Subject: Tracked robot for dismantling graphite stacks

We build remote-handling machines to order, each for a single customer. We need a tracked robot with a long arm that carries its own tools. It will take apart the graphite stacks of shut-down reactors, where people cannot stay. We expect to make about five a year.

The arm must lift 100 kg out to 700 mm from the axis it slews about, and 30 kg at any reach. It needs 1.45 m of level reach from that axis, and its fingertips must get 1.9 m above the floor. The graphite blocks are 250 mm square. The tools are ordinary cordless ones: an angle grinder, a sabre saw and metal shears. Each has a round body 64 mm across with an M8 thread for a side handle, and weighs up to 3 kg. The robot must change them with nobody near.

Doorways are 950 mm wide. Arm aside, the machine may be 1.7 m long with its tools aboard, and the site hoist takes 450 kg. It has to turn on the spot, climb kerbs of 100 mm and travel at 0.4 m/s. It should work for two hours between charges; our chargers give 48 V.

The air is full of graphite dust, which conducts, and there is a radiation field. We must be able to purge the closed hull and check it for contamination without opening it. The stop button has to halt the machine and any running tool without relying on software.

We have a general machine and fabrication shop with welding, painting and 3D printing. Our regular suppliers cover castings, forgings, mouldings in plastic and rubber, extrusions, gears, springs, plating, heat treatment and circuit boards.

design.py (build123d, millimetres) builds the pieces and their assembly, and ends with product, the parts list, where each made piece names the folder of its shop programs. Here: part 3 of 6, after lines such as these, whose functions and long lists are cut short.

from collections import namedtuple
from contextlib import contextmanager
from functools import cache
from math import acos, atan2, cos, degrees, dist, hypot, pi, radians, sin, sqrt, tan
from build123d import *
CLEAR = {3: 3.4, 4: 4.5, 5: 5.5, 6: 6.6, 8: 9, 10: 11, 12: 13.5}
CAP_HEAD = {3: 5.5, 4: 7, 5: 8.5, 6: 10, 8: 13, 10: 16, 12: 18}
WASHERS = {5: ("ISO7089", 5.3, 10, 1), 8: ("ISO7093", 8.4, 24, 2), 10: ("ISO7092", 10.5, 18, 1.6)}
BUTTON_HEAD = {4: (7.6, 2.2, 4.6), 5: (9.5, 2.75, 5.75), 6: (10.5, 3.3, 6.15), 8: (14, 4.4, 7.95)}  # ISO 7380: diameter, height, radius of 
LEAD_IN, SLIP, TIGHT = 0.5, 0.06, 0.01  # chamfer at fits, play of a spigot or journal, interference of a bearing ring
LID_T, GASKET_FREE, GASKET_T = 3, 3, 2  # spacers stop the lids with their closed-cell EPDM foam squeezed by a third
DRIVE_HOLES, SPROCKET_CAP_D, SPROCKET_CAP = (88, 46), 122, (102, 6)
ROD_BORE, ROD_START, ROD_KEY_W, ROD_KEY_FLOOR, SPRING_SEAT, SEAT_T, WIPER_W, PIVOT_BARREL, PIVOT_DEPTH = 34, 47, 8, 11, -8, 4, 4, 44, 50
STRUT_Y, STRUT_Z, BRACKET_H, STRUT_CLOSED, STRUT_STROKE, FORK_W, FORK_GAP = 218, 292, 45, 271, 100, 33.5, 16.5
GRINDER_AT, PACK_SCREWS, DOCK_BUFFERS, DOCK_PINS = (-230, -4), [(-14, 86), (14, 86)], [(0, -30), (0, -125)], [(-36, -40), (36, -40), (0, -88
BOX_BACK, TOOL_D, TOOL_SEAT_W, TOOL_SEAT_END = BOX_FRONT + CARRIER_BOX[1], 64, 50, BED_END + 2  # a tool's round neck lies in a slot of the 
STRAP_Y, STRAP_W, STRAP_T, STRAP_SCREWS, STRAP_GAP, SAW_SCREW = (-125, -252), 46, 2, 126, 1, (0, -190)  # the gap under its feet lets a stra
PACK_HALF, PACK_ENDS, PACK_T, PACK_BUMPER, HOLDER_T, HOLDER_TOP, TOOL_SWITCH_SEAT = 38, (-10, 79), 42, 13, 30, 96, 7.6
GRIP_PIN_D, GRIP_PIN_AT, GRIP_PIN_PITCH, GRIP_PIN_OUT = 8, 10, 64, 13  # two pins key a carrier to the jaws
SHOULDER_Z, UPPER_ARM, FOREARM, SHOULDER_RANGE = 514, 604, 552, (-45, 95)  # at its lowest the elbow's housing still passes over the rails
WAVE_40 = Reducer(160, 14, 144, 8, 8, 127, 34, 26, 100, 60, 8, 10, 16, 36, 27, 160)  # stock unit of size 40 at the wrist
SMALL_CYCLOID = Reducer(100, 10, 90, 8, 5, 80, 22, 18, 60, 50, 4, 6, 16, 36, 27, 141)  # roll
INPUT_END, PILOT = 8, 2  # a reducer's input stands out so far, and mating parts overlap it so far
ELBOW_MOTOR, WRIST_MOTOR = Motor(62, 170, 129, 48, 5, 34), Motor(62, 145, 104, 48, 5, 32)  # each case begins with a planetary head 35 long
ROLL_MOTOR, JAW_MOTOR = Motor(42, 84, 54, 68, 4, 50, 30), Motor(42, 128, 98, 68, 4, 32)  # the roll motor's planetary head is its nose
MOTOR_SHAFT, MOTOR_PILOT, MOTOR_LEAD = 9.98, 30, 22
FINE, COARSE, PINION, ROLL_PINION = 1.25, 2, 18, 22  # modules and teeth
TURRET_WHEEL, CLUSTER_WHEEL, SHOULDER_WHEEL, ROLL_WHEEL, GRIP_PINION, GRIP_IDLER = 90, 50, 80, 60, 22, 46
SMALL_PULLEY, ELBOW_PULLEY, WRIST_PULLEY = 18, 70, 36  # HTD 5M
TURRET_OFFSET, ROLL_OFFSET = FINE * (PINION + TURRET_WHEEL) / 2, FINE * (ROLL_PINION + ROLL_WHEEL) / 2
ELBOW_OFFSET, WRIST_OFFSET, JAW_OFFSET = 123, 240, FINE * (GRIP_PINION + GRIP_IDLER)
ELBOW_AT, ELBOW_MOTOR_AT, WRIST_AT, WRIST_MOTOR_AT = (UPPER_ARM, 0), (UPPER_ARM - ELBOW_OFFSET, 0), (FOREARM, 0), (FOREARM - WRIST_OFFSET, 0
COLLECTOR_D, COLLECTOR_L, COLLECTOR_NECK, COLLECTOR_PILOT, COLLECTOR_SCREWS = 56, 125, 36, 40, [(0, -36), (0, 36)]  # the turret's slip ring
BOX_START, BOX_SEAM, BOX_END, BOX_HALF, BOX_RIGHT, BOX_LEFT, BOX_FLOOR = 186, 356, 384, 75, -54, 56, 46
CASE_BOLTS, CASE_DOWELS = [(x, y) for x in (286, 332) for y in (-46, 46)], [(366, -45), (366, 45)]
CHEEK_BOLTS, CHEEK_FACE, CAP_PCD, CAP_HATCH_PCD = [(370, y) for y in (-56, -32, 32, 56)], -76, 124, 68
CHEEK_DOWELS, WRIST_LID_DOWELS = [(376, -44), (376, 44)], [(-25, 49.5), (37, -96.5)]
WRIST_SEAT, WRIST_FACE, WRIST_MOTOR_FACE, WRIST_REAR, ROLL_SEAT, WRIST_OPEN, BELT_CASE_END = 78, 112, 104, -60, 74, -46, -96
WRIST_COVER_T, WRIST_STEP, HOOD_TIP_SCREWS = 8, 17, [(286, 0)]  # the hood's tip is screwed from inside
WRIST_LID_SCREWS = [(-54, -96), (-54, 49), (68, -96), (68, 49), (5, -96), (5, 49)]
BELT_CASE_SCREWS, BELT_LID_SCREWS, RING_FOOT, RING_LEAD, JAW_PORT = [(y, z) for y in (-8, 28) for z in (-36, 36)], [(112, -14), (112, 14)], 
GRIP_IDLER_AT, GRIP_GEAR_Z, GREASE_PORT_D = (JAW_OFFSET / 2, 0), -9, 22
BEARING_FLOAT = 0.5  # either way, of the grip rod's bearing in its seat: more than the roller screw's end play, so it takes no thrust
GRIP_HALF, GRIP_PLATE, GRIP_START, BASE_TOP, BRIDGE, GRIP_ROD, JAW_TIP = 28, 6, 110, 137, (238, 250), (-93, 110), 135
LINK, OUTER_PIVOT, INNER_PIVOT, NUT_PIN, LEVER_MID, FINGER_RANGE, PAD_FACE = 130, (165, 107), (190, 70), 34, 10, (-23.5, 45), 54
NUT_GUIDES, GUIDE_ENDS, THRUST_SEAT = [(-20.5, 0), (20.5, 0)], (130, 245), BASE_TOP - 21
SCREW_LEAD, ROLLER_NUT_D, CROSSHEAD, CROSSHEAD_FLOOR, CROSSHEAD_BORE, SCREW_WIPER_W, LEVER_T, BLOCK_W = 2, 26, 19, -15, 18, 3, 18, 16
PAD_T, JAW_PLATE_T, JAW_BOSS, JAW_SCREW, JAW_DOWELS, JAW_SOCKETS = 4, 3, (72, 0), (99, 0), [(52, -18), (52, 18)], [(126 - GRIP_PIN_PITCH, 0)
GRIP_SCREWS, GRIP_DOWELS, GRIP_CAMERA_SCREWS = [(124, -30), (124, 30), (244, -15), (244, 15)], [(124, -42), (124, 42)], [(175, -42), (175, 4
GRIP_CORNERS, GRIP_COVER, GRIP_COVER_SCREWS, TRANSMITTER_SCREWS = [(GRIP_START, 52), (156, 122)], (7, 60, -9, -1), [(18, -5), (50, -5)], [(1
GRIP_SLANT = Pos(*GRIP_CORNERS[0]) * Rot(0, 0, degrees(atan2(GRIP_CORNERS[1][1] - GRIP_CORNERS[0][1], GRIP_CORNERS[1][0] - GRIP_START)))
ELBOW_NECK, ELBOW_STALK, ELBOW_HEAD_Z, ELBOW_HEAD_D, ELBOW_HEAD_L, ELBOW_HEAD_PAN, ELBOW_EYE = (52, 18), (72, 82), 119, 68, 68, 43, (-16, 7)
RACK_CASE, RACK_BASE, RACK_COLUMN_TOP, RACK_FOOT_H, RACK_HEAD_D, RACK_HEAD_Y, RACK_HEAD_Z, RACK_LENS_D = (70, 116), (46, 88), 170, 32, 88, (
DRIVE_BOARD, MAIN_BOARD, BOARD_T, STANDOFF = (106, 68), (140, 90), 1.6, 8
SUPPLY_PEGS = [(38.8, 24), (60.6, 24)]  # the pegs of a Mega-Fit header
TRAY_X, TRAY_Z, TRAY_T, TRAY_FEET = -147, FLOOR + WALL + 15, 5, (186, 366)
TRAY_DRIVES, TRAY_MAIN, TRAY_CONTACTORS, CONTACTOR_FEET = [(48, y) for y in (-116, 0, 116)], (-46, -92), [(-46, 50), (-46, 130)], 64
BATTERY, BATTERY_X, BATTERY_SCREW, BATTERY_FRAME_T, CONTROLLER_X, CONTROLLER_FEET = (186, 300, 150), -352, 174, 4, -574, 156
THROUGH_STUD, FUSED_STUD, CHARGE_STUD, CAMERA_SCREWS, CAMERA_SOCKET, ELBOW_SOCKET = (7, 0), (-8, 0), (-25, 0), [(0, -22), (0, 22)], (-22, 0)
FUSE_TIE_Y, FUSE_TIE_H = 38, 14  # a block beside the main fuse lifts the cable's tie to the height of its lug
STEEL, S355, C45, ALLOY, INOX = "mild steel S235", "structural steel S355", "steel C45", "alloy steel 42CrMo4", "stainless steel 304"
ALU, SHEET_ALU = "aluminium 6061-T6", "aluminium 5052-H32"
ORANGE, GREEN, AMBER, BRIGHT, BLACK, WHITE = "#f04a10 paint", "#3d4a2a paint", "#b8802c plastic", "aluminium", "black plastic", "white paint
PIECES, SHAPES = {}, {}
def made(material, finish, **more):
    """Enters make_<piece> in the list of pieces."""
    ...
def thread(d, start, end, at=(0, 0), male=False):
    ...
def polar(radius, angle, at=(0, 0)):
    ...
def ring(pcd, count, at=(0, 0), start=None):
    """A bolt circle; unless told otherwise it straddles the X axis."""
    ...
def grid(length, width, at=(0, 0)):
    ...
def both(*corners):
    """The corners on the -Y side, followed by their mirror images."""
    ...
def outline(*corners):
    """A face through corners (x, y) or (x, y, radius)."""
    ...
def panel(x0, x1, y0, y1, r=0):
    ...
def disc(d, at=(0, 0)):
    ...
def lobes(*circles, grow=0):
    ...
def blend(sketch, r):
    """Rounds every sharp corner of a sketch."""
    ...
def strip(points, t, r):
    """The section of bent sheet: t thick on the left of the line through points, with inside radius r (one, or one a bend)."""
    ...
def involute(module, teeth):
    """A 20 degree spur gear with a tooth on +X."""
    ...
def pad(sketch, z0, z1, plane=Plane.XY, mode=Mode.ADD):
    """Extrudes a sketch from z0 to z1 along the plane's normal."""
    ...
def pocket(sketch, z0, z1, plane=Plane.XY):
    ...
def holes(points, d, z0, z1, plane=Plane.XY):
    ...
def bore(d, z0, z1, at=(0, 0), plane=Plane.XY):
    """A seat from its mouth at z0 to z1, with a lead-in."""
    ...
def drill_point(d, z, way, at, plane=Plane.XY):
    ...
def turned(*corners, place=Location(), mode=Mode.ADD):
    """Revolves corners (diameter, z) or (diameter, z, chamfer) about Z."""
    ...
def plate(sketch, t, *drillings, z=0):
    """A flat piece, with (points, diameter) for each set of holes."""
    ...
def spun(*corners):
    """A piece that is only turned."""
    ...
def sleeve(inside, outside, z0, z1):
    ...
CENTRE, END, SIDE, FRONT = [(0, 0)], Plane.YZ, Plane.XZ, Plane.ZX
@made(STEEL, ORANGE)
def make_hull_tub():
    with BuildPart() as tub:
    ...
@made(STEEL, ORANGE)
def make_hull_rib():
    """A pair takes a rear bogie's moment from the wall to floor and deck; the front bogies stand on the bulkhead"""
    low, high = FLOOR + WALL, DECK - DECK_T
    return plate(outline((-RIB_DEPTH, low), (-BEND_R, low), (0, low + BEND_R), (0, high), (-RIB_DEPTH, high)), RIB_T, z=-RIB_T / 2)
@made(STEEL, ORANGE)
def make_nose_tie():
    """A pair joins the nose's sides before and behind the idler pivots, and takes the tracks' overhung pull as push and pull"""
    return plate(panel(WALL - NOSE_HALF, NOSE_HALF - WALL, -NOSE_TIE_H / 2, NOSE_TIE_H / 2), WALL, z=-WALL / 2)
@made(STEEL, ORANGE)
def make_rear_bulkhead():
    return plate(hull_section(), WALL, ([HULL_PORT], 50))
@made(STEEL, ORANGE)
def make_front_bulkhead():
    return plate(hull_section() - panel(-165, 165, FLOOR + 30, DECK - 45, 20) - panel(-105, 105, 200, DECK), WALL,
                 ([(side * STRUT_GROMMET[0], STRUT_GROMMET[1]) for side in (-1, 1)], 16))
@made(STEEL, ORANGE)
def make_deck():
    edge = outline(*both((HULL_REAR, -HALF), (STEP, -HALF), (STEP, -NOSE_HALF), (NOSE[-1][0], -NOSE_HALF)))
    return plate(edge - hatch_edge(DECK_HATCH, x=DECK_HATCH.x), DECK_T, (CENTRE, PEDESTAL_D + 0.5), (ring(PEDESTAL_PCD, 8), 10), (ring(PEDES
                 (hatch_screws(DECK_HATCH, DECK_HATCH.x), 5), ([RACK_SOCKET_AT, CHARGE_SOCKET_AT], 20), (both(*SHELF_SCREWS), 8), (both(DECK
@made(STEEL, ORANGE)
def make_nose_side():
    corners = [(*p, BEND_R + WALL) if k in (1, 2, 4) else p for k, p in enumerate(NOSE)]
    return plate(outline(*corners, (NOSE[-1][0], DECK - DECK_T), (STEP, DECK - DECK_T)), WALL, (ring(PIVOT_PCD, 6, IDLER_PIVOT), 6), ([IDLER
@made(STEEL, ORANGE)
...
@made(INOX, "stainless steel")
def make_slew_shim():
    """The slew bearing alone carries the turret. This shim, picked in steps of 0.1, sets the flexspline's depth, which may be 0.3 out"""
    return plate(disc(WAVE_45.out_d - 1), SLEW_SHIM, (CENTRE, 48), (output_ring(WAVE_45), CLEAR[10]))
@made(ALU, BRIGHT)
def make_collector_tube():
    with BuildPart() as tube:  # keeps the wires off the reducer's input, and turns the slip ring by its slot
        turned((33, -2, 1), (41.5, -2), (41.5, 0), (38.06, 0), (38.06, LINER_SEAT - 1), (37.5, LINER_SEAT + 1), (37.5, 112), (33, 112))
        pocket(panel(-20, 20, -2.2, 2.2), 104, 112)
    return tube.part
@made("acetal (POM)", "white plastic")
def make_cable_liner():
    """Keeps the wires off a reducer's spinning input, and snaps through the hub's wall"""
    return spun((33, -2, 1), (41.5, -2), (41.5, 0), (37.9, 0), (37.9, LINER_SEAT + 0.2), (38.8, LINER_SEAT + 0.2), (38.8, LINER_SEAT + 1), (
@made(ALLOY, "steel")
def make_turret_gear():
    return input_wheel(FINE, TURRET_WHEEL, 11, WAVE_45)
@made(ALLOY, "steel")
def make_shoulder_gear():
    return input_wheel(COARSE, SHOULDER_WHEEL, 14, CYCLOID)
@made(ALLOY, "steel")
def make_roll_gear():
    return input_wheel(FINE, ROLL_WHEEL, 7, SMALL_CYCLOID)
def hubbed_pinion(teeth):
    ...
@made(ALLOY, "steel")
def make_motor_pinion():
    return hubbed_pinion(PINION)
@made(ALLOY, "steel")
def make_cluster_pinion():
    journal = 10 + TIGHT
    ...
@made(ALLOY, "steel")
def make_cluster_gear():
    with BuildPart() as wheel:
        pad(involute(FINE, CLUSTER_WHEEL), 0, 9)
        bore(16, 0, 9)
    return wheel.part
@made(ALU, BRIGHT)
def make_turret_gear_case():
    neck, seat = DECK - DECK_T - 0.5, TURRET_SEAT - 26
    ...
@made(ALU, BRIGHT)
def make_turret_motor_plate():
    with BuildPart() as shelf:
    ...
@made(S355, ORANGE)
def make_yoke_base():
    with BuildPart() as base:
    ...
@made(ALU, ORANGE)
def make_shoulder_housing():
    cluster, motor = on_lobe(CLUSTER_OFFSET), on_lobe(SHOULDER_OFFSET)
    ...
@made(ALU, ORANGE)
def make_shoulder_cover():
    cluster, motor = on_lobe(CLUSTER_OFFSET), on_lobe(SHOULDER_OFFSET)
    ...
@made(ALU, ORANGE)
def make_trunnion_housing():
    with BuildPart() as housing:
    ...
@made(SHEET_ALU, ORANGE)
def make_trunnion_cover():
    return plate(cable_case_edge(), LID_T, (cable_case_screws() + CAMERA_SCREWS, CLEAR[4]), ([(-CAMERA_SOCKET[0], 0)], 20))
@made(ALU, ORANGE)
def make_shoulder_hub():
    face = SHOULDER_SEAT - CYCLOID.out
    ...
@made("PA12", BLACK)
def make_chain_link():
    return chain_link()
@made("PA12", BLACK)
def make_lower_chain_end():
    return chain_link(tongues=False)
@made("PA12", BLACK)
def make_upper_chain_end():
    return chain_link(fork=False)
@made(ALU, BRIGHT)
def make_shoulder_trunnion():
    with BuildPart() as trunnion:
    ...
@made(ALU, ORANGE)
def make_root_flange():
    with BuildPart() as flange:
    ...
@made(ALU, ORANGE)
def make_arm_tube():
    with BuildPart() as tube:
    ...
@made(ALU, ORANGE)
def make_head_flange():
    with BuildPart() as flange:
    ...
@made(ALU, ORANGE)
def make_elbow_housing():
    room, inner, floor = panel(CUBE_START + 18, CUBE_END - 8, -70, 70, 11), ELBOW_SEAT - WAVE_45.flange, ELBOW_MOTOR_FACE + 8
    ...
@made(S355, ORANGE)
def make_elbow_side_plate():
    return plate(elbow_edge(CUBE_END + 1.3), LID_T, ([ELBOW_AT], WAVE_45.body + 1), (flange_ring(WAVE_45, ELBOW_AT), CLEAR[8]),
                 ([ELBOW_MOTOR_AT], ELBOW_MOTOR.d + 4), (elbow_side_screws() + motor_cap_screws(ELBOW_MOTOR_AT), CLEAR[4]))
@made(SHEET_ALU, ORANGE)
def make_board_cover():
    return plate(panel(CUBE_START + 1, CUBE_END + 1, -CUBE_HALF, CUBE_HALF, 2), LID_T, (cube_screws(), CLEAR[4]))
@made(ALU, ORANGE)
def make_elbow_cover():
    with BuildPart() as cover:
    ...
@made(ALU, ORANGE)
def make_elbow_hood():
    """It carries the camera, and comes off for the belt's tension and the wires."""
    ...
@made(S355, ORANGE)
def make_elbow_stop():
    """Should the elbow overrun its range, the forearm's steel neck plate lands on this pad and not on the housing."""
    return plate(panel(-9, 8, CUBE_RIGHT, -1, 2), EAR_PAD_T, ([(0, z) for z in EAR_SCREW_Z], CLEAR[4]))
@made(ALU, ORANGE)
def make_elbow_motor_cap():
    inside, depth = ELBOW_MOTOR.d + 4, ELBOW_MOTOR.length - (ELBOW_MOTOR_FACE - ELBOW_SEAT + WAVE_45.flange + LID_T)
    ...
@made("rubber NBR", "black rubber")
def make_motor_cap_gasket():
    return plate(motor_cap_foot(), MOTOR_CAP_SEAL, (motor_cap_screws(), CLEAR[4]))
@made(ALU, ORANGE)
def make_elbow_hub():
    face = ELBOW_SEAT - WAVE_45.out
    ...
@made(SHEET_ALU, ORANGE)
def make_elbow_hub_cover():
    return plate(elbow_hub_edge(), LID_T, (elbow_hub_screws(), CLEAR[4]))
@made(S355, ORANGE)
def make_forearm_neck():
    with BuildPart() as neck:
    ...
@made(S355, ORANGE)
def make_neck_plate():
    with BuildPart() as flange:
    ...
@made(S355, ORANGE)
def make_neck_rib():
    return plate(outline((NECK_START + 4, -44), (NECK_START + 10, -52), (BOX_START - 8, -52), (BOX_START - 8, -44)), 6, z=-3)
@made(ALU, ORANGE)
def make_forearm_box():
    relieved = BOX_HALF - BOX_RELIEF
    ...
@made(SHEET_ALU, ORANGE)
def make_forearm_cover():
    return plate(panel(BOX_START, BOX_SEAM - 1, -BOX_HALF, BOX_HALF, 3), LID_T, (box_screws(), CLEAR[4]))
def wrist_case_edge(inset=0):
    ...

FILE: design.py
def wrist_case_screws():
    return [polar(70, a, WRIST_AT) for a in (-100, -35, 35, 100)] + both((440, -54), (365, -46), (292, -32))


@made(ALU, ORANGE)
def make_wrist_case():
    with BuildPart() as case:
        pad(wrist_case_edge(), BOX_LEFT, WRIST_FACE)
        pocket(disc(WAVE_40.od + 2, WRIST_AT), BOX_LEFT, WRIST_SEAT)
        bore(WAVE_40.body, WRIST_SEAT, WRIST_FACE, WRIST_AT)
        pocket(disc(WRIST_MOTOR.d + 2, WRIST_MOTOR_AT), BOX_LEFT, WRIST_MOTOR_FACE)
        pocket(disc(62, WRIST_MOTOR_AT), WRIST_MOTOR_FACE + 6, WRIST_FACE)
        pocket(panel(384, 464, -38, 38, 12), BOX_LEFT + 8, WRIST_FACE)  # lightening
        holes([WRIST_MOTOR_AT], MOTOR_PILOT + 1.5, WRIST_MOTOR_FACE, WRIST_FACE)  # the motor shifts in its holes to tension the belt
        holes(ring(WRIST_MOTOR.pcd, 4, WRIST_MOTOR_AT), CLEAR[6], WRIST_MOTOR_FACE, WRIST_FACE)
        holes(flange_ring(WAVE_40, WRIST_AT), WAVE_40.m, WRIST_SEAT, WRIST_SEAT + 20)
        holes(CASE_BOLTS, 10, BOX_LEFT, BOX_LEFT + 21)
        holes(CASE_DOWELS, 10, BOX_LEFT, BOX_LEFT + 12.5)
        holes(wrist_case_screws(), 5, WRIST_FACE - 13, WRIST_FACE)
    return case.part


def wrist_hood_screws():
    return [polar(51, a, WRIST_AT) for a in range(-126, 127, 42)] + both((440, -39))


def wrist_belt_room():
    return lobes((*WRIST_MOTOR_AT, 21), (*WRIST_AT, 33))


@made(ALU, ORANGE)
def make_wrist_cover():
    with BuildPart() as cover:
        pad(wrist_case_edge(7) - wrist_belt_room(), 0, WRIST_COVER_T)
        pocket(disc(62, WRIST_MOTOR_AT), 0, 5)
        holes(wrist_case_screws(), CLEAR[5], 0, WRIST_COVER_T)
        holes(wrist_hood_screws(), 4, 0, WRIST_COVER_T)
        holes(HOOD_TIP_SCREWS, CLEAR[4], 0, WRIST_COVER_T)
    return cover.part


@made(ALU, ORANGE)
def make_wrist_hood():
    spine = outline(*both((280, -12, 6), (305, -29, 10), (FOREARM, -34)))
    with BuildPart() as hood:
        pad(blend(disc(120, WRIST_AT) + disc(90, (440, 0)) + spine, 14), WRIST_COVER_T, WRIST_STEP)
        pad(blend(disc(84, WRIST_AT) + spine, 11), WRIST_STEP, 40)
        pad(blend(disc(84, WRIST_AT) + spine, 11) & panel(450, 600, -50, 50), 40, 46)
        pocket(wrist_belt_room(), WRIST_COVER_T, 30)
        holes(wrist_hood_screws(), CLEAR[4], WRIST_COVER_T, WRIST_STEP)
        holes(HOOD_TIP_SCREWS, 4, WRIST_COVER_T, WRIST_COVER_T + 10)
    return hood.part


def cheek_edge():
    return blend(disc(140, WRIST_AT) + outline(*both((BOX_SEAM, -BOX_HALF, 3), (BOX_END, -BOX_HALF, 20), (FOREARM, -46))), 12)


def cheek_screws():
    return both((361, -69), (361, -22), (410, -63), (470, -53))


@made(ALU, ORANGE)
def make_wrist_cheek():
    with BuildPart() as cheek:
        pad(cheek_edge(), CHEEK_FACE, BOX_RIGHT)
        pocket(panel(BOX_SEAM + 4, FOREARM - 40, -18, 18, 9), CHEEK_FACE, BOX_RIGHT - 3)  # cable way
        pocket(disc(104, WRIST_AT), CHEEK_FACE, BOX_RIGHT - 9)
        pocket(panel(BOX_SEAM + 4, BOX_END - 2, -16, 16, 9), CHEEK_FACE, BOX_RIGHT)
        bore(65 - TIGHT, BOX_RIGHT, BOX_RIGHT - 7.4, WRIST_AT)
        holes([WRIST_AT], 61, CHEEK_FACE, BOX_RIGHT)
        holes(CHEEK_BOLTS, CLEAR[8], CHEEK_FACE, BOX_RIGHT)
        holes(CHEEK_BOLTS, 14, CHEEK_FACE, BOX_RIGHT - 12)
        holes(CHEEK_DOWELS, 6, CHEEK_FACE, BOX_RIGHT)
        holes(cheek_screws() + ring(CAP_PCD, 6, WRIST_AT), 4, CHEEK_FACE, CHEEK_FACE + 12)
    return cheek.part


@made(SHEET_ALU, ORANGE)
def make_cheek_cover():
    return plate(cheek_edge(), LID_T, (cheek_screws() + ring(CAP_PCD, 6, WRIST_AT), CLEAR[4]), ([WRIST_AT], 104))


@made(ALU, ORANGE)
def make_wrist_cap():
    with BuildPart() as cap:
        turned((56, 3), (104, 3), (104, 0), (140, 0), (140, 11, 1.5), (80.5, 11), (80.5, 9), (56, 9))
        holes(ring(CAP_PCD, 6), CLEAR[4], 0, 11)
        holes(ring(CAP_HATCH_PCD, 6), 4, 3, 9)
    return cap.part


@made(SHEET_ALU, ORANGE)
def make_wrist_hatch():
    return plate(disc(80), 2, (ring(CAP_HATCH_PCD, 6), CLEAR[4]))


# ================================================================ Wrist and gripper
def wrist_edge():
    return panel(WRIST_REAR, ROLL_SEAT, -102, 55, 5)

@made(ALU, ORANGE)
def make_wrist_body():
    face, front, rear = WRIST_SEAT - WAVE_40.out, ROLL_SEAT - 12, WRIST_REAR + 10
    with BuildPart() as body:
        pad(wrist_edge(), WRIST_OPEN, face + PILOT)
        pad(outline((-47, -101), (-47, -102), (-36, -102, 11), (-36, -127, 4), (50, -127, 4), (50, -102, 11), (61, -102), (61, -101)), -30, 36)
        pocket(panel(rear, front, -91, 44, 12), WRIST_OPEN, face - 7)
        bore(WAVE_40.out_d, face + PILOT, face)
        holes(output_ring(WAVE_40), CLEAR[WAVE_40.out_m], face - 7, face)
        holes(WRIST_LID_SCREWS, 5, WRIST_OPEN, WRIST_OPEN + 13)
        for at in WRIST_LID_DOWELS:
            bore(5, WRIST_OPEN, WRIST_OPEN + 10, at)
        bore(SMALL_CYCLOID.body, ROLL_SEAT, front - 12, plane=END)
        holes(flange_ring(SMALL_CYCLOID), SMALL_CYCLOID.m, front - 1, ROLL_SEAT, END)
        holes([(-ROLL_OFFSET, 0)], 10, front, ROLL_SEAT, END)
        holes([RING_LEAD], 11, front, ROLL_SEAT, END)
        holes([RING_FOOT], 4, front, ROLL_SEAT, END)
        bore(MOTOR_PILOT + 2, WRIST_REAR, rear, (-ROLL_OFFSET, 0), END)
        holes(CENTRE + [JAW_PORT], 14, WRIST_REAR, rear + 1, END)
        holes([(-ROLL_OFFSET, -MOTOR_LEAD)], 9, WRIST_REAR, rear, END)
        holes(both((-ROLL_OFFSET, ROLL_MOTOR.pcd / 2)) + BELT_CASE_SCREWS, 4, WRIST_REAR, rear + 1, END)
    return body.part


@made(ALU, ORANGE)
def make_wrist_lid():
    with BuildPart() as part:
        pad(wrist_edge(), WRIST_OPEN - 6, WRIST_OPEN)
        turned((0, WRIST_OPEN - 6), (54, WRIST_OPEN - 6), (54, BOX_RIGHT), (50, BOX_RIGHT), (50, BOX_RIGHT - 8, LEAD_IN), (0, BOX_RIGHT - 8))
        bore(42, BOX_RIGHT - 8, WRIST_OPEN)
        holes(WRIST_LID_SCREWS, CLEAR[5], WRIST_OPEN - 6, WRIST_OPEN)
        holes(WRIST_LID_SCREWS, 10.2, WRIST_OPEN - 6, WRIST_OPEN - 3)
        holes(WRIST_LID_DOWELS, 5, WRIST_OPEN - 6, WRIST_OPEN)
    return part.part


@made(ALLOY, "steel")
def make_roll_pinion():
    start, floor = ROLL_MOTOR.nose + 4, ROLL_MOTOR.shaft + 2
    with BuildPart() as shaft:  # z = 0 is the motor's face
        turned((0, floor), (10, floor), (10, start, LEAD_IN), (19, start, LEAD_IN), (19, 95), (19, 105), (8 - SLIP, 105), (8 - SLIP, 132, LEAD_IN), (0, 132))
        pad(involute(FINE, ROLL_PINION), 95, 105)
        holes([(0, ROLL_MOTOR.shaft - 8)], 4, 0, 10, END)
    return shaft.part


def oval():
    return disc(78) & panel(-26, 26, -40, 40)


def motor_can(size):
    with BuildPart() as can:
        pad(oval() - disc(45), 0, 4)
        turned((45, 0), (50, 0), (50, size.length, 1.5), (0, size.length), (0, size.length - 3), (45, size.length - 3))
        holes(both((0, size.pcd / 2)), CLEAR[4], 0, 4)
    return can.part


@made(ALU, ORANGE)
def make_roll_motor_can():
    return motor_can(ROLL_MOTOR)


@made(ALU, ORANGE)
def make_grip_motor_can():
    return motor_can(JAW_MOTOR)


def belt_case_edge():
    return panel(-23, 118, -41, 41, 14)


@made(ALU, ORANGE)
def make_belt_case():
    depth = WRIST_REAR - BELT_CASE_END
    stub, wheel = GRIP_GEAR_Z - 9.8, disc(64, GRIP_IDLER_AT)
    with BuildPart() as case:  # z = 0 lies on the wrist body; the grip's gears run in a well, and its motor's wires above them
        pad(belt_case_edge(), -depth, 0)
        pocket(panel(-19, 106, -30, 30, 14) + wheel, -depth, -22)
        pocket(lobes((0, 0, 17), (JAW_OFFSET, 0, 17)) + wheel, -22, -7)
        pad(disc(22, GRIP_IDLER_AT), GRIP_GEAR_Z, -7)
        pad(disc(17 - 2 * TIGHT, GRIP_IDLER_AT), stub, GRIP_GEAR_Z)  # bearing 6003
        holes([GRIP_IDLER_AT], 8, stub, 0)
        bore(19, 0, -5 - 2 * BEARING_FLOAT)  # bearing 6800
        holes(CENTRE, 16, -7, 0)
        bore(MOTOR_PILOT + 2, 0, -7, (JAW_OFFSET, 0))
        holes([JAW_PORT, (JAW_OFFSET, -MOTOR_LEAD - 1)], 9, -22, 0)
        holes(both((JAW_OFFSET, JAW_MOTOR.pcd / 2)), 4, -13, 0)
        holes(BELT_CASE_SCREWS, CLEAR[4], -depth, 0)
        holes(BELT_LID_SCREWS, 4, -depth, 11 - depth)
    return case.part


@made(SHEET_ALU, ORANGE)
def make_belt_case_lid():
    return plate(belt_case_edge(), LID_T, (BELT_CASE_SCREWS + BELT_LID_SCREWS, CLEAR[4]), ([(JAW_OFFSET, 0)], GREASE_PORT_D))


@made(ALLOY, "steel")
def make_grip_pinion():
    """Gears join the brake to the roller screw, so nothing between them can slip or needs tension."""
    return hubbed_pinion(GRIP_PINION)


@made(ALLOY, "steel")
def make_grip_idler():
    with BuildPart() as wheel:
        pad(involute(FINE, GRIP_IDLER), 0, 12)
        bore(35 - 2 * TIGHT, 0, 10)  # bearing 6003
        holes(CENTRE, 32, 10, 12)
    return wheel.part


@made(ALU, BRIGHT)
def make_gripper_base():
    face = ROLL_SEAT + SMALL_CYCLOID.out
    with BuildPart() as base:
        pad(disc(66 - SLIP), face - PILOT, GRIP_START)
        pad(panel(-GRIP_HALF, GRIP_HALF, -52, 52, 3), GRIP_START, BASE_TOP)
        bore(SMALL_CYCLOID.out_d, face - PILOT, face)
        bore(28 - 2 * TIGHT, face, THRUST_SEAT + 11)
        holes(CENTRE, 13, face, BASE_TOP)
        holes(NUT_GUIDES, 10, GUIDE_ENDS[0], BASE_TOP)
        holes(output_ring(SMALL_CYCLOID), CLEAR[6], face, BASE_TOP)
        for side in (-1, 1):
            holes([(y, z) for z, y in GRIP_SCREWS[:2]], 6, side * GRIP_HALF, side * (GRIP_HALF - 15), END)
            for z, y in GRIP_DOWELS:  # they carry the screw's thrust and the payload from the plates
                bore(8, side * GRIP_HALF, side * (GRIP_HALF - 14), (y, z), END)
                drill_point(8, side * (GRIP_HALF - 14), -side, (y, z), END)
    return base.part


@made("phosphor bronze", "bronze")
def make_screw_bridge():
    with BuildPart() as bridge:
        pad(panel(-GRIP_HALF, GRIP_HALF, -22, 22, 2), *BRIDGE)
        bore(9, *BRIDGE)
        holes(NUT_GUIDES, 10, BRIDGE[0], GUIDE_ENDS[1] + 0.5)
        for side in (-1, 1):
            holes([(y, z) for z, y in GRIP_SCREWS[2:]], 6, side * GRIP_HALF, side * (GRIP_HALF - 15), END)
    return bridge.part


def grip_cover_screws():
    return both(*(tuple((GRIP_SLANT * Pos(*p)).position)[:2] for p in GRIP_COVER_SCREWS))


@made("aluminium 7075-T6", BRIGHT)
def make_gripper_plate():
    edge = outline(*both((*GRIP_CORNERS[0], 4), (*GRIP_CORNERS[1], 10), (176, 120, 10), (BRIDGE[1] + 4, 44, 10)))
    return plate(edge, GRIP_PLATE, (GRIP_SCREWS, CLEAR[6]), (both(OUTER_PIVOT, INNER_PIVOT) + GRIP_DOWELS, 8), (GRIP_CAMERA_SCREWS, 4), (grip_cover_screws(), CLEAR[4]))


@made(ALU, "#70747c paint")
def make_gripper_cover():
    with BuildPart() as cover:
        pad(panel(*GRIP_COVER), -GRIP_HALF, GRIP_HALF)
        for side in (-1, 1):
            holes(GRIP_COVER_SCREWS, 4, side * GRIP_HALF, side * (GRIP_HALF - 13))
    return cover.part


@made(C45, "steel")
def make_grip_rod():
    with BuildPart() as rod:
        pad(disc(MOTOR_SHAFT), *GRIP_ROD)
        pocket(panel(4, 6, -5, 5), GRIP_ROD[0], GRIP_ROD[0] + 25)
        pocket(panel(4, 6, -5, 5), GRIP_ROD[1] - 13, GRIP_ROD[1])
    return rod.part


@made("phosphor bronze", "bronze")
def make_grip_nut():
    with BuildPart() as crosshead:  # the roller screw's nut pulls on its floor
        pad(blend(panel(-CROSSHEAD, CROSSHEAD, -NUT_PIN - 10, NUT_PIN + 10, 2) + panel(0.5 - GRIP_HALF, GRIP_HALF - 0.5, -10, 10, 3), 5.2), -CROSSHEAD, CROSSHEAD)
        for side in (-1, 1):
            pocket(panel(-LEVER_T / 2 - 1, LEVER_T / 2 + 1, side * 16, side * 60, 5.2), -CROSSHEAD, CROSSHEAD)
        bore(ROLLER_NUT_D - 4 * TIGHT, CROSSHEAD, CROSSHEAD_FLOOR)
        bore(CROSSHEAD_BORE, -CROSSHEAD, CROSSHEAD_FLOOR)
        holes(NUT_GUIDES, 10.05, -CROSSHEAD, CROSSHEAD)  # two rods keep a one-sided load off the screw
        holes([(-NUT_PIN, 0), (NUT_PIN, 0)], 10, -CROSSHEAD, CROSSHEAD, END)
    return crosshead.part


@made("phosphor bronze", "bronze")
def make_sliding_block():
    return plate(panel(-BLOCK_W / 2, BLOCK_W / 2, -7.5, 7.5, 2), LEVER_T + 1.6, (CENTRE, 10.05), z=-LEVER_T / 2 - 0.8)


@made(ALLOY, "steel")
def make_finger_pin():
    length, d = 2 * (GRIP_HALF + GRIP_PLATE) + 0.2, 8 - SLIP / 2
    with BuildPart() as pin:
        turned((0, -length), (d, -length, 0.3), (d, 0), (11, 0), (11, 2, LEAD_IN), (0, 2))
        holes(CENTRE, 5, -length, 12 - length)
    return pin.part


@made("aluminium 7075-T6", BRIGHT)
def make_outer_link():
    return plate(lobes((0, 0, 9), (LINK, 0, 9)), 2 * GRIP_HALF - 0.6, ([(0, 0), (LINK, 0)], 8.05), z=0.3 - GRIP_HALF)


@made("aluminium 7075-T6", BRIGHT)
def make_crank_link():
    lever, near = Rot(0, 0, -90 - LEVER_MID), INNER_PIVOT[1] - NUT_PIN
    with BuildPart() as link:
        pad(lobes((0, 0, 13), (LINK, 0, 8)), 0.3 - GRIP_HALF, GRIP_HALF - 0.3)
        pad(blend(lobes((0, 0, 13), (LINK, 0, 8)) + lever * lobes((0, 0, 13), (near - 6, 0, 21.5)), 6), -LEVER_T / 2, LEVER_T / 2)
        pocket(lever * panel(near - 9, near + 30, -BLOCK_W / 2 - 0.05, BLOCK_W / 2 + 0.05, 4.2), -LEVER_T / 2, LEVER_T / 2)
        holes([(0, 0), (LINK, 0)], 8.05, -GRIP_HALF, GRIP_HALF)
    return link.part


@made("aluminium 7075-T6", ORANGE)
def make_jaw():
    inner, half, face = (INNER_PIVOT[0] - OUTER_PIVOT[0], INNER_PIVOT[1] - OUTER_PIVOT[1]), GRIP_HALF + GRIP_PLATE, PAD_T + JAW_PLATE_T - PAD_FACE
    with BuildPart() as jaw:
        pad(outline((-11, 11, 5), (-11, -20, 8), (10, face, 4), (JAW_TIP, face, 2), (JAW_TIP, face + 20, 4), (14, 11, 20)), -half, half)
        pocket(panel(-30, 41, -GRIP_HALF, GRIP_HALF, 6.5), -20, 60, SIDE)
        pocket(panel(46, JAW_TIP - 20, -25, 25, 6.5) - disc(22, JAW_BOSS), -20, -face - 14, SIDE)
        pocket(disc(30, JAW_BOSS), -20, 14, SIDE)
        holes([JAW_BOSS], 4, 14, 25, SIDE)
        for side in (-1, 1):
            pocket(outline((JAW_TIP - 28, side * half), (JAW_TIP + 1, side * half), (JAW_TIP + 1, side * (half - 9))), -20, 60, SIDE)
        holes([(0, 0), inner], 8, -half, half)
        holes(TRANSMITTER_SCREWS, 3, -half, -GRIP_HALF)
        holes(JAW_SOCKETS, GRIP_PIN_D + 1, -face, -face - 7, SIDE)
        holes([JAW_SCREW], CLEAR[6], -face, 0, SIDE)
        for at in JAW_DOWELS:
            bore(4, -face, -face - 7, at, SIDE)
            drill_point(4, -face - 7, -1, at, SIDE)
        for at in JAW_SOCKETS:
            drill_point(GRIP_PIN_D + 1, -face - 7, -1, at, SIDE)
    return jaw.part


@made(SHEET_ALU, ORANGE)
def make_jaw_cap():
    return plate(disc(36), 2, (CENTRE, CLEAR[4]), (ring(28, 3), 2.5))


def jaw_face(tip):
    return outline(*both((40, -33, 2), (JAW_TIP - 28, -33, 5), (tip, -24, 2)))


@made(INOX, "stainless steel")
def make_jaw_plate():
    """Its sockets take the pins of a tool's carrier."""
    return plate(jaw_face(JAW_TIP + 6), JAW_PLATE_T, (JAW_SOCKETS, GRIP_PIN_D + 0.4), ([JAW_SCREW], CLEAR[6]), (JAW_DOWELS, 4.2))


@made("rubber NBR", "black rubber")
def make_jaw_pad():
    return plate(jaw_face(JAW_TIP), PAD_T, (JAW_SOCKETS, GRIP_PIN_D + 1), ([JAW_SCREW], 11.5))


# ================================================================ Electrics
@made(SHEET_ALU, BRIGHT)
def make_electronics_tray():
    boards = board_holes(MAIN_BOARD, TRAY_MAIN, True) + [p for at in TRAY_DRIVES for p in board_holes(DRIVE_BOARD, at, True)]
    feet = grid(*TRAY_FEET)  # its front slides under the heads of two studs, so that both screws lie under the hatch
    return plate(panel(-104, 104, -196, 196, 4) - [lobes((x, y, 4.3), (x + 20, y, 4.3)) for x, y in feet[2:]], TRAY_T, (boards, 3), (feet[:2], CLEAR[6]),
                 ([(x + side * CONTACTOR_FEET / 2, y) for x, y in TRAY_CONTACTORS for side in (-1, 1)], 5))


@made(SHEET_ALU, BRIGHT)
def make_battery_frame():
    x, y, foot = BATTERY[0] / 2 + 0.4, BATTERY[1] / 2 + 0.4, BATTERY_SCREW + 12
    return plate(panel(-x - 7, x + 7, -foot, foot, 12) - panel(-x, x, -y, y, 5), BATTERY_FRAME_T, (both((0, BATTERY_SCREW)), 7.5))


@made("galvanised steel DX51D", "zinc steel")
def make_battery_strap():
    half, height, foot, z = BATTERY[1] / 2 + 2, BATTERY[2], BATTERY_SCREW + 12, BATTERY_FRAME_T
    with BuildPart() as strap:
        pad(strip([(-foot, z), (-half, z), (-half, height), (half, height), (half, z), (foot, z)], 2, 2), -25, 25, END)
        holes(both((0, BATTERY_SCREW)), 7.5, z, z + 2)
    return strap.part


@made("ABS", BLACK)
def make_fuse_tie_block():
    return plate(panel(-9.5, 9.5, -9.5, 9.5, 2), FUSE_TIE_H)


def bare_board(size, *drillings):
    return plate(panel(-size[0] / 2, size[0] / 2, -size[1] / 2, size[1] / 2, 6), BOARD_T, (board_holes(size), 3.2), *drillings)


@made("FR4", "green")
def make_drive_board():
    return bare_board(DRIVE_BOARD)


@made("FR4", "green")
def make_controller_board():
    return bare_board(MAIN_BOARD, (SUPPLY_PEGS, 3))

# ================================================================ Bought parts
def bought(name, sold_as, build, material=None, finish=None, grams=None, threads=None):
    if name not in PIECES:
        PIECES[name] = {k: v for k, v in dict(bought=sold_as, material=material, finish=finish, grams=grams, threads=threads).items() if v}
        SHAPES[name] = cache(build)
    return name


def stack(*layers, less=()):
    """A solid of (sketch, z0, z1[, plane]) layers, less others."""
    with BuildPart() as unit:
        for layer in layers:
            pad(*layer)
        for layer in less:
            pocket(*layer)
    return unit.part


def dots(points, d):
    return Sketch() + [disc(d, p) for p in points]


def hexagon(flats):
    return outline(*ring(flats / cos(pi / 6), 6, start=0))


def cap(m, length, strong=False, lock="thread lock"):
    """A socket cap screw, stainless or of class 12.9 in zinc flake; thread lock also seals through holes, and beside ABS a nylon patch stands for it."""
    return bought(f"Cap screw M{m}x{length}{' class 12.9' * strong}, {lock}", f"ISO4762 M{m}x{length}", finish="bright steel" if strong else "stainless steel", build=lambda: spun(
        (0, -length), (m, -length, min(0.12 * m, 0.6)), (m, 0), (CAP_HEAD[m], 0), (CAP_HEAD[m], m, m / 10), (0, m)) - stack((hexagon(0.8 * m), 0.45 * m, m)))


def button(m, length, lock="thread lock", strong=False):
    def build():
        d, h, dome = BUTTON_HEAD[m]
        with BuildPart() as screw:
            pad(disc(d), 0, h)
            with Locations((0, 0, h - sqrt(dome ** 2 - (m / 2) ** 2))):
                Sphere(dome, mode=Mode.INTERSECT)
            turned((0, -length), (m, -length, LEAD_IN), (m, 0), (0, 0))
            pocket(hexagon(0.62 * m), 0.4 * h, h)
        return screw.part
    return bought(f"Button screw M{m}x{length}{' class 10.9' * strong}, {lock}", f"ISO7380 M{m}x{length}", build, finish="bright steel" if strong else "stainless steel")


def set_screw(m, length):
    return bought(f"Set screw M{m}x{length}, thread lock", f"ISO4026 M{m}x{length}", lambda: spun((0, -length), (m, -length, 0.5), (m, 0), (0, 0)) - stack((hexagon(m / 2), -m / 2, 0)))


def nut(m):
    """The small ones have a nylon insert."""
    sold_as, flats, height, top = {6: ("ISO7040 M6", 10, 5.2, 7), 8: ("ISO7040 M8", 13, 6.8, 9.2), 10: ("ISO4035 M10", 16, 5, 0), 12: ("ISO4035 M12", 18, 6, 0),
                                   16: ("ISO4035 M16x1.5", 24, 8, 0), 20: ("ISO4035 M20x1.5", 30, 10, 0)}[m]
    return bought(f"Nut M{m}{', thread lock' * (m > 8)}", sold_as, lambda: stack((hexagon(flats) - disc(m), 0, height), *[(disc(flats - 1.6) - disc(m), height, top)] * (m <= 8)))


def flange_nut():
    """Locked on the roller screw's end; its plain flange takes the jaws' opening thrust to the bronze bridge"""
    return bought("Flange nut M8, thread lock", "hexagon flange nut M8, plain face, class 10, ISO 4161", lambda: stack(
        (disc(17.9), 0, 2), (hexagon(13), 2, 8), less=[(disc(8), 0, 8)]), "alloy steel", "bright steel", threads=[thread(8, 0, 8)])


def dowel(d, length):
    """In its H7 holes it may be tight or just free, so each one is shut in at both ends, or pressed into holes reamed to suit."""
    return bought(f"Dowel {d}x{length}", f"hardened dowel pin {d} m6 x {length}, steel, ISO 8734", lambda: spun((0, 0), (d, 0, d / 10), (d, length, d / 10), (0, length)),
                  "bearing steel 100Cr6", "bright steel")


def diamond_pin(d, length):
    """The second pin of a pair: its upper half is relieved toward the first, so that the holes' pitch may be 0.1 out. It only locates."""
    relief = outline((-0.75 * d, 0), (0, -0.45 * d), (0.75 * d, 0), (0, 0.45 * d))
    return bought(f"Diamond pin {d}x{length}", f"hardened locating pin {d} m6 x {length}, one half relieved, steel", lambda: spun(
        (0, 0), (d, 0, d / 10), (d, length, d / 10), (0, length)) - stack((disc(2 * d) - relief, length / 2, length)), "bearing steel 100Cr6", "bright steel")


def washer(m):
    standard, inside, outside, t = WASHERS[m]
    return bought(f"Washer M{m}{' 300 HV' * (m > 5)}", f"{standard} M{m}", lambda: sleeve(inside, outside, 0, t), finish="bright steel" if m > 5 else "stainless steel")


def bush(inside, outside, length):
    return bought(f"Bush {inside}x{length}", f"wrapped bush {inside} x {outside} x {length}, PTFE lined",
                  lambda: spun((inside, 0, 0.2), (outside + 0.04, 0, 0.4), (outside + 0.04, length, 0.4), (inside, length, 0.2)), "bronze", "bronze")


def lip_seal(d, od, width):
    """Drawn as fitted, with its lip spread to the shaft"""
    return bought(f"Shaft seal {d}", f"shaft seal {d} x {od} x {width}, NBR", lambda: spun(
        (d, 0), (d + 2, 0), (d + 5, width - 2), (od - 4, width - 2), (od - 4, 0), (od, 0), (od, width), (d + 3, width)), "rubber NBR", "black rubber")


def screw_wiper(od):
    """Its lip runs in the roller screw's thread, and keeps the grease in the nut and graphite dust out of it"""
    return bought(f"Screw wiper {od}", f"contact wiper for a roller screw 12 x {SCREW_LEAD}, {od} x {SCREW_WIPER_W}, NBR", lambda: spun(
        (15, 0), (od + 0.1, 0, 0.3), (od + 0.1, SCREW_WIPER_W), (12, SCREW_WIPER_W), (12, SCREW_WIPER_W - 1)), "rubber NBR", "black rubber")


def grommet(d, t, cable, spout=2):
    """For a hole d in a wall t."""
    return bought(f"Grommet {d}x{cable:g}", f"rubber grommet for a {d} mm hole in a {t} mm wall, bore {cable:g}", lambda: spun(
        (cable, -2), (d + 2.4, -2), (d + 2.4, 0), (d, 0), (d, t), (d + 2.4, t), (d + 2.4, t + 2),
        *[(d - 5.4, t + 2), (d - 5.4, t + spout)] * (spout > 2), (cable, t + spout)), "rubber EPDM", "black rubber")


BEARINGS = {"6205": (25, 52, 15), "6003": (17, 35, 10), "6000": (10, 26, 8), "6800": (10, 19, 5), "6810": (50, 65, 7), "6912": (60, 85, 13), "32007": (35, 62, 18)}


def bearing_rings(number):
    d, od, width = BEARINGS[number]
    split, seal = d + 0.32 * (od - d), od - 0.22 * (od - d)
    sold_as = f"BEARING {number}" if d < 30 else f"{'taper roller' if len(number) > 4 else 'sealed ball'} bearing {number}, {d} x {od} x {width}"
    return (bought(f"Bearing {number} inner", sold_as, lambda: sleeve(d, split, 0, width), "bearing steel"),
            bought(f"Bearing {number} outer", sold_as, lambda: spun(
                (split + 0.2, 0.4), (seal, 0.4), (seal, 0), (od, 0, 0.3), (od, width, 0.3), (seal, width), (seal, width - 0.4), (split + 0.2, width - 0.4)), "bearing steel"))


def list_reducer(name, size, sold_as, grams):
    """Housing, output and hollow input; the flange seats on z = 0 and the output looks along +Z."""
    shaft, low = size.bore + 6, -size.depth - INPUT_END
    bought(f"{name} housing", sold_as, lambda: stack(
        (disc(size.body - 0.04), -size.depth, size.out - PILOT - 1), (disc(size.od) - dots(flange_ring(size), CLEAR[size.m]), 0, size.flange),
        less=[(disc(size.out_d + 0.8), 2, size.out), (disc(shaft + 0.8), low, size.out)]), "alloy steel", "grey steel", round(0.75 * grams))
    bought(f"{name} output", sold_as, lambda: stack(
        (disc(size.out_d - 0.04) - disc(shaft + 0.8), 2.3, size.out), less=[(dots(output_ring(size), size.out_m), size.out - 2 * size.out_m, size.out)]),
        "bearing steel", "bright steel", round(0.21 * grams), [thread(size.out_m, size.out, size.out - 2 * size.out_m, p) for p in output_ring(size)])
    bought(f"{name} input", sold_as, lambda: stack(
        (disc(shaft), low, size.out - 1), (disc(size.in_d - 0.04) - dots(ring(size.in_pcd, 4), 4), low, -size.depth - 0.4), less=[(disc(size.bore), low, size.out)]),
        "alloy steel", "bright steel", None, [thread(4, low, low + 7.6, p) for p in ring(size.in_pcd, 4)])


def list_motor(name, size, sold_as, grams):
    """Case, rotor, brake and encoder; the face lies on z = 0 and the shaft looks along +Z."""
    brake, encoder, taps = -size.case, round(0.44 * (size.length - size.case)) - size.length, ring(size.pcd, 4)
    room = [(disc(size.d - 16), brake + 3, -8), (disc(10.6), brake, size.nose)]
    if size.pcd > size.d:  # an oval flange with through holes
        bought(f"{name} motor", sold_as, lambda: stack((disc(size.d), brake, -3), (oval() - dots(both((0, size.pcd / 2)), CLEAR[5]), -3, 0),
               (disc(MOTOR_PILOT + 1.96), 0, size.nose), less=room), "steel", "black paint", round(0.45 * grams))
        bought(f"{name} encoder", sold_as, lambda: stack((disc(size.d), 1 - size.length, encoder)), "aluminium", BLACK, round(0.07 * grams))
    else:
        bought(f"{name} motor", sold_as, lambda: stack((disc(size.d), brake, 0), (disc(MOTOR_PILOT - 0.04), 0, size.nose), less=[*room, (dots(taps, size.m), -10, 0)]),
               "steel", BRIGHT, round(0.45 * grams), [thread(size.m, 0, -10, p) for p in taps])
        bought(f"{name} encoder", sold_as, lambda: stack((disc(size.d), -size.length, encoder), less=[(dots(taps, 4), -size.length, 8 - size.length)]),
               "aluminium", BRIGHT, round(0.07 * grams), [thread(4, -size.length, 8 - size.length, p) for p in taps])
    bought(f"{name} brake", sold_as, lambda: stack((disc(size.d - 2), encoder, brake), less=[(disc(10.6), encoder + 2, brake)]), "steel", "zinc steel", round(0.2 * grams))
    bought(f"{name} rotor", sold_as, lambda: stack((disc(MOTOR_SHAFT), encoder + 3, size.shaft), (disc(size.d - 17), brake + 5, -10),
           less=[(panel(4, 6, -5, 5), size.nose + 4, size.shaft)]), "steel", "copper", round(0.28 * grams))


def pulley_radius(teeth):
    return teeth * 5 / (2 * pi) - 0.57


def pulley(teeth, size=None, flanged=False):
    """HTD 5M, for a belt of 15: with a hub for a 10 mm shaft, or bored for a reducer's input. One of each pair has flanges; the belt slides onto the other."""
    def build():
        rim = disc(2 * pulley_radius(teeth)) - dots(ring(2 * pulley_radius(teeth) - 1, teeth), 3.2)
        start = 0 if size else 8
        layers = [(rim, start, start + 17)] + [(disc(round(2 * pulley_radius(teeth) + 4.4)), start + z, start + z + 0.7) for z in (0, 16.3) if flanged]
        if size is None:
            return stack((disc(19), 0, 8), *layers, less=[(disc(10), 0, 25), (disc(4, (0, 4)), 0, 10, END)])
        return stack(*layers, (disc(size.in_d + 10) - disc(size.in_d), -PILOT, 0),
                     less=[(disc(size.bore), 0, 17), (dots(ring(size.in_pcd, 4), CLEAR[4]), 0, 17), (disc(size.in_pcd + 12), 11, 17)])
    tapped = None if size else [{"male": False, "d": 4, "pitch": 0.7, "from": [9.5, 0, 4], "to": [4, 0, 4]}]
    return bought(f"Pulley {teeth}T{' flanged' * flanged}", f"timing pulley HTD 5M, {teeth} teeth, finished bore{', flanged' * flanged}", build, "aluminium", BRIGHT, threads=tapped)


def toothed_belt(name, teeth, centres, length):
    wheels = (0, 0, pulley_radius(teeth)), (-centres, 0, pulley_radius(SMALL_PULLEY))
    return bought(name, f"timing belt HTD {length}-5M-15", lambda: stack((lobes(*wheels, grow=1.8) - lobes(*wheels), 1, 16)), "rubber", "black rubber")

def make_actuator_housing():
    gearbox, flutes = lobes((0, 0, 20), (-38, 0, 17)), dots(both((-5, 17), (5, 17), (18, 3.5)), 3)
    return stack((outline(*both((-11, -11, 10), (19, -11))), -8, 8), (gearbox, 19, 62, END), (panel(-18, 18, -17, 17, 11), 62, 218, END), (disc(32, (-38, 0)), 62, 140, END),
                 less=[(disc(10.1), -8, 8), (disc(20.2), 63, 218, END), (flutes, 68, 210, END)])


def make_actuator_rod():
    return stack((disc(20), 63 - STRUT_CLOSED, -40, END), (disc(25), -48, -33, END), (outline(*both((-34, -13), (12, -13, 12))), -FORK_W / 2, FORK_W / 2),
                 (Pos(-41, 0) * hexagon(8), -17, 17, SIDE), less=[(panel(-26, 13, -14, 14), -FORK_GAP / 2, FORK_GAP / 2), (disc(10.1), 0, 20), (disc(8), -20, 0)])


def make_track_gearmotor():
    return stack((outline((-55, -55, 55), (55, -55, 55), (55, 135, 14), (-55, 135, 14)), -60, 0), (disc(100, (0, 80)), -160, -60), (disc(86, (0, 80)), -195, -160),
                 less=[(disc(52.6), -52, 0), (dots(grid(*DRIVE_HOLES), 8), -18, 0)])


def make_tension_spring():
    """Fitted 9 shorter than it is free, it presses with 1900 N, and with 3600 N at the rod's inner stop"""
    length, radius = ROD_START - SPRING_SEAT, 11.9
    with BuildPart() as spring:
        with BuildLine():
            Helix(length / 8, length, radius)
        with BuildSketch(SIDE), Locations((radius, 0)):
            Rectangle(7.1, 5.4)
        sweep(is_frenet=True)
        pad(disc(40), 0, length, mode=Mode.INTERSECT)
    return spring.part


def make_collector_stator():
    ears = lobes(*((*p, 7) for p in COLLECTOR_SCREWS)) - dots(COLLECTOR_SCREWS, CLEAR[4])
    return stack((disc(COLLECTOR_D), -COLLECTOR_L, 0), (ears, -4, 0), (disc(COLLECTOR_PILOT - SLIP), 0, 4), less=[(disc(33), -8, 4), (disc(40), 10 - COLLECTOR_L, -8)])


def make_collector_rotor():
    return stack((disc(39.6), 10.2 - COLLECTOR_L, -8.2), (disc(32.6), -9, COLLECTOR_NECK), (disc(4, (0, COLLECTOR_NECK - 7)), -18.5, 18.5, END))


def ribbed_plug(bore_d, head, t, depth):
    ribs = ((d, z + rise) for z in range(-depth, 0, 4) for d, rise in ((bore_d - 2, 0), (bore_d + 0.06, 1.5), (bore_d + 0.06, 3), (bore_d - 2, 3)))
    return spun((0, -depth), *ribs, (bore_d - 2, 0), (head, 0), (head, t, t / 2), (0, t))


def bung(bore_d, hole=0):
    lips = ((bore_d + more, z + rise) for z in (0, 4, 8) for more, rise in ((-4, 0), (2.5, 2), (2.5, 3), (-4, 3)))
    return spun((hole, 0), *lips, (bore_d - 4, 12), (hole, 12))


def lens_and_lamps(window, d=20):
    return [(disc(d), -2, 9, Plane(window)), (dots([polar(d / 2 + 5, a + side) for a in (-22, 0, 22) for side in (0, 180)], 4), -4, 9, Plane(window))]


def make_shoulder_camera():
    return stack((disc(70), 0, 56), (disc(76), 56, 126), less=[(dots(CAMERA_SCREWS, 4), 0, 9), *lens_and_lamps(SHOULDER_LENS)])


SHOULDER_LENS = Pos(0, 37, 92) * FRONT.location
ELBOW_HEAD = Pos(0, 0, ELBOW_HEAD_Z) * Rot(0, 0, ELBOW_HEAD_PAN)
ELBOW_LENS = ELBOW_HEAD * Pos(sum(ELBOW_EYE) / 2, ELBOW_HEAD_D / 2 - 3, 0) * FRONT.location
GRIPPER_LENS, RACK_LENS = Pos(237, 0, 18) * END.location, Pos(RACK_CASE[0] / 2, sum(RACK_HEAD_Y) / 2, RACK_HEAD_Z) * END.location


def make_elbow_camera():
    return stack((disc(66), 0, 3), (disc(ELBOW_NECK[0]), 3, ELBOW_NECK[1]), less=[(dots(CAMERA_SCREWS, 4), 0, 9)])


def make_elbow_camera_stalk():
    (d, top), foot = ELBOW_STALK, ELBOW_NECK[1]
    return spun((0, foot), (d, foot, 4), (d, top, 2), (0, top))


def make_elbow_camera_head():
    """A short drum across the stalk; the eye tilts between its two cheeks."""
    across, half = Plane(ELBOW_HEAD * END.location), ELBOW_HEAD_L / 2
    with BuildPart() as head:
        turned((0, -half), (ELBOW_HEAD_D, -half, 1.5), (ELBOW_HEAD_D, half, 1.5), (0, half), place=across.location)
        pad(disc(60), ELBOW_STALK[1], ELBOW_HEAD_Z)
        pocket(disc(ELBOW_HEAD_D + 1), *ELBOW_EYE, across)
        for end in (-1, 1):
            holes(ring(ELBOW_HEAD_D - 12, 4), 4, end * (half - 1), end * half, across)
    return head.part


def make_elbow_camera_eye():
    drum = spun((0, ELBOW_EYE[0]), (ELBOW_HEAD_D - 2, ELBOW_EYE[0], 0.6), (ELBOW_HEAD_D - 2, ELBOW_EYE[1], 0.6), (0, ELBOW_EYE[1]))
    return ELBOW_HEAD * END.location * drum - stack(*lens_and_lamps(ELBOW_LENS))


def make_rack_camera_foot():
    return spun((8, 0), (52, 0), (52, 8, 1), (28, 8), (28, 20), (52, 20, 1), (52, RACK_FOOT_H), (0, RACK_FOOT_H), (0, 14), (8, 14))


def make_rack_camera():
    """A flat-fronted case: the pan drive lies in its base, and the tilt drive in the column beside the head."""
    x, y = (v / 2 for v in RACK_CASE)
    plan = outline(*both((-x, 5 - y), (5 - x, -y), (x - 5, -y), (x, 5 - y)))
    with BuildPart() as case:
        pad(panel(5 - x, x - 5, -46, 46, 6), RACK_FOOT_H, RACK_BASE[0])
        pad(plan, RACK_BASE[0], RACK_COLUMN_TOP)
        pocket(panel(-x, x, -y, RACK_HEAD_Y[1]), RACK_BASE[1], RACK_COLUMN_TOP)
        for side in (-1, 1):
            pocket(outline((side * x, RACK_COLUMN_TOP - 8), (side * x, RACK_COLUMN_TOP), (side * (x - 8), RACK_COLUMN_TOP)), -y, y, SIDE)
        holes([(14, 72), (44, 72)], 4, x - 1.5, x, END)
    return case.part


def make_rack_camera_head():
    """Its flat face lies flush with the case's front."""
    section = disc(RACK_HEAD_D, (RACK_HEAD_Z, 0)) - panel(0, 2 * RACK_HEAD_Z, RACK_CASE[0] / 2, RACK_HEAD_D)
    return stack((section, *RACK_HEAD_Y, FRONT), less=lens_and_lamps(RACK_LENS, RACK_LENS_D))


def make_gripper_camera():
    case, screws = panel(-38, 38, 0, 36, 5), dots([(z, x) for z in (11, 27) for x in (164, 233)], 4)
    seams = [(panel(-39, 39, 4, 37) - panel(-37.4, 37.4, 0, 35.4, 4.4), x, x + 0.8, END) for x in (168, 228)]
    return stack((case, 160, 237, END), (panel(167, 183, -48, 48, 4) - dots(GRIP_CAMERA_SCREWS, CLEAR[4]), 0, 4),
                 less=[(disc(20), -2, 9, Plane(GRIPPER_LENS)), *seams, *((screws, side * 37, side * 39, FRONT) for side in (-1, 1))])


def handle_thread(y, side):
    return [thread(8, side * TOOL_D / 2, side * (TOOL_D / 2 - 14), (0, y))]


def power_tool(*body, y=STRAP_Y[0], side=1):
    """A hand tool, with the boss that its side handle screws into. The tool switch is wired in place of its trigger."""
    return stack(*body, (disc(18, (0, y)), side * TOOL_D / 2, 0), less=[(disc(8, (0, y)), side * TOOL_D / 2, side * (TOOL_D / 2 - 14))])


def make_angle_grinder():
    return power_tool((disc(TOOL_D), -195, -96, FRONT), (disc(44, (9, 0)), -96, 20, FRONT), (panel(-13, 33, -24, 24, 10), 20, 58, FRONT), (disc(72), -210, -153, FRONT),
                      (disc(66, GRINDER_AT), -30, 28, END), (disc(22, GRINDER_AT), 28, 41, END))


def make_sabre_saw():
    """Its motor lies inside the carrier's box, under the grip pins."""
    return power_tool((disc(TOOL_D), -284, -30, FRONT), (panel(-31, 44, -36, 36, 20), -222, -154, FRONT), (panel(-28, 38, -22, 22, 16), -30, 0, FRONT),
                      (panel(-30, 34, -26, 26, 12), -329, -284, FRONT), (disc(24), -356, -329, FRONT), y=SAW_SCREW[1], side=-1)


def make_power_shears():
    return power_tool((disc(TOOL_D), -152, -96, FRONT), (disc(46, (9, 0)), -96, 70, FRONT), (panel(-20, 26, -14, 14, 6), -190, -152, FRONT),
                      (outline((-190, -16), (-190, 22), (-250, 16), (-205, 3), (-250, -10)), -3, 3, END))


def make_pack_holder():
    return stack((outline((-PACK_HALF, PACK_ENDS[0], 4), (PACK_HALF, PACK_ENDS[0], 4), (PACK_HALF, HOLDER_TOP, 20), (-PACK_HALF, HOLDER_TOP, 20)), 0, HOLDER_T),
                 less=[(dots(PACK_SCREWS, CLEAR[6]), 0, 8), (dots(PACK_SCREWS, 12), 8, HOLDER_T)])


def pack_section(inset=0):
    low, high, face = PACK_ENDS[0] + inset, PACK_ENDS[1] - inset, HOLDER_T + PACK_T - inset
    return outline((low, HOLDER_T), (high, HOLDER_T), (high, face, 9), (low, face, 9))


def make_tool_pack():
    return stack((pack_section(1.5), PACK_BUMPER - PACK_HALF, PACK_HALF - PACK_BUMPER, END))


def make_pack_bumper():
    with BuildPart() as bumper:
        pad(pack_section(), -PACK_BUMPER / 2, PACK_BUMPER / 2, END)
        fillet([e for e in bumper.edges() if abs(e.center().X) > 1 and e.center().Z > HOLDER_T + 1], 3)
    return bumper.part
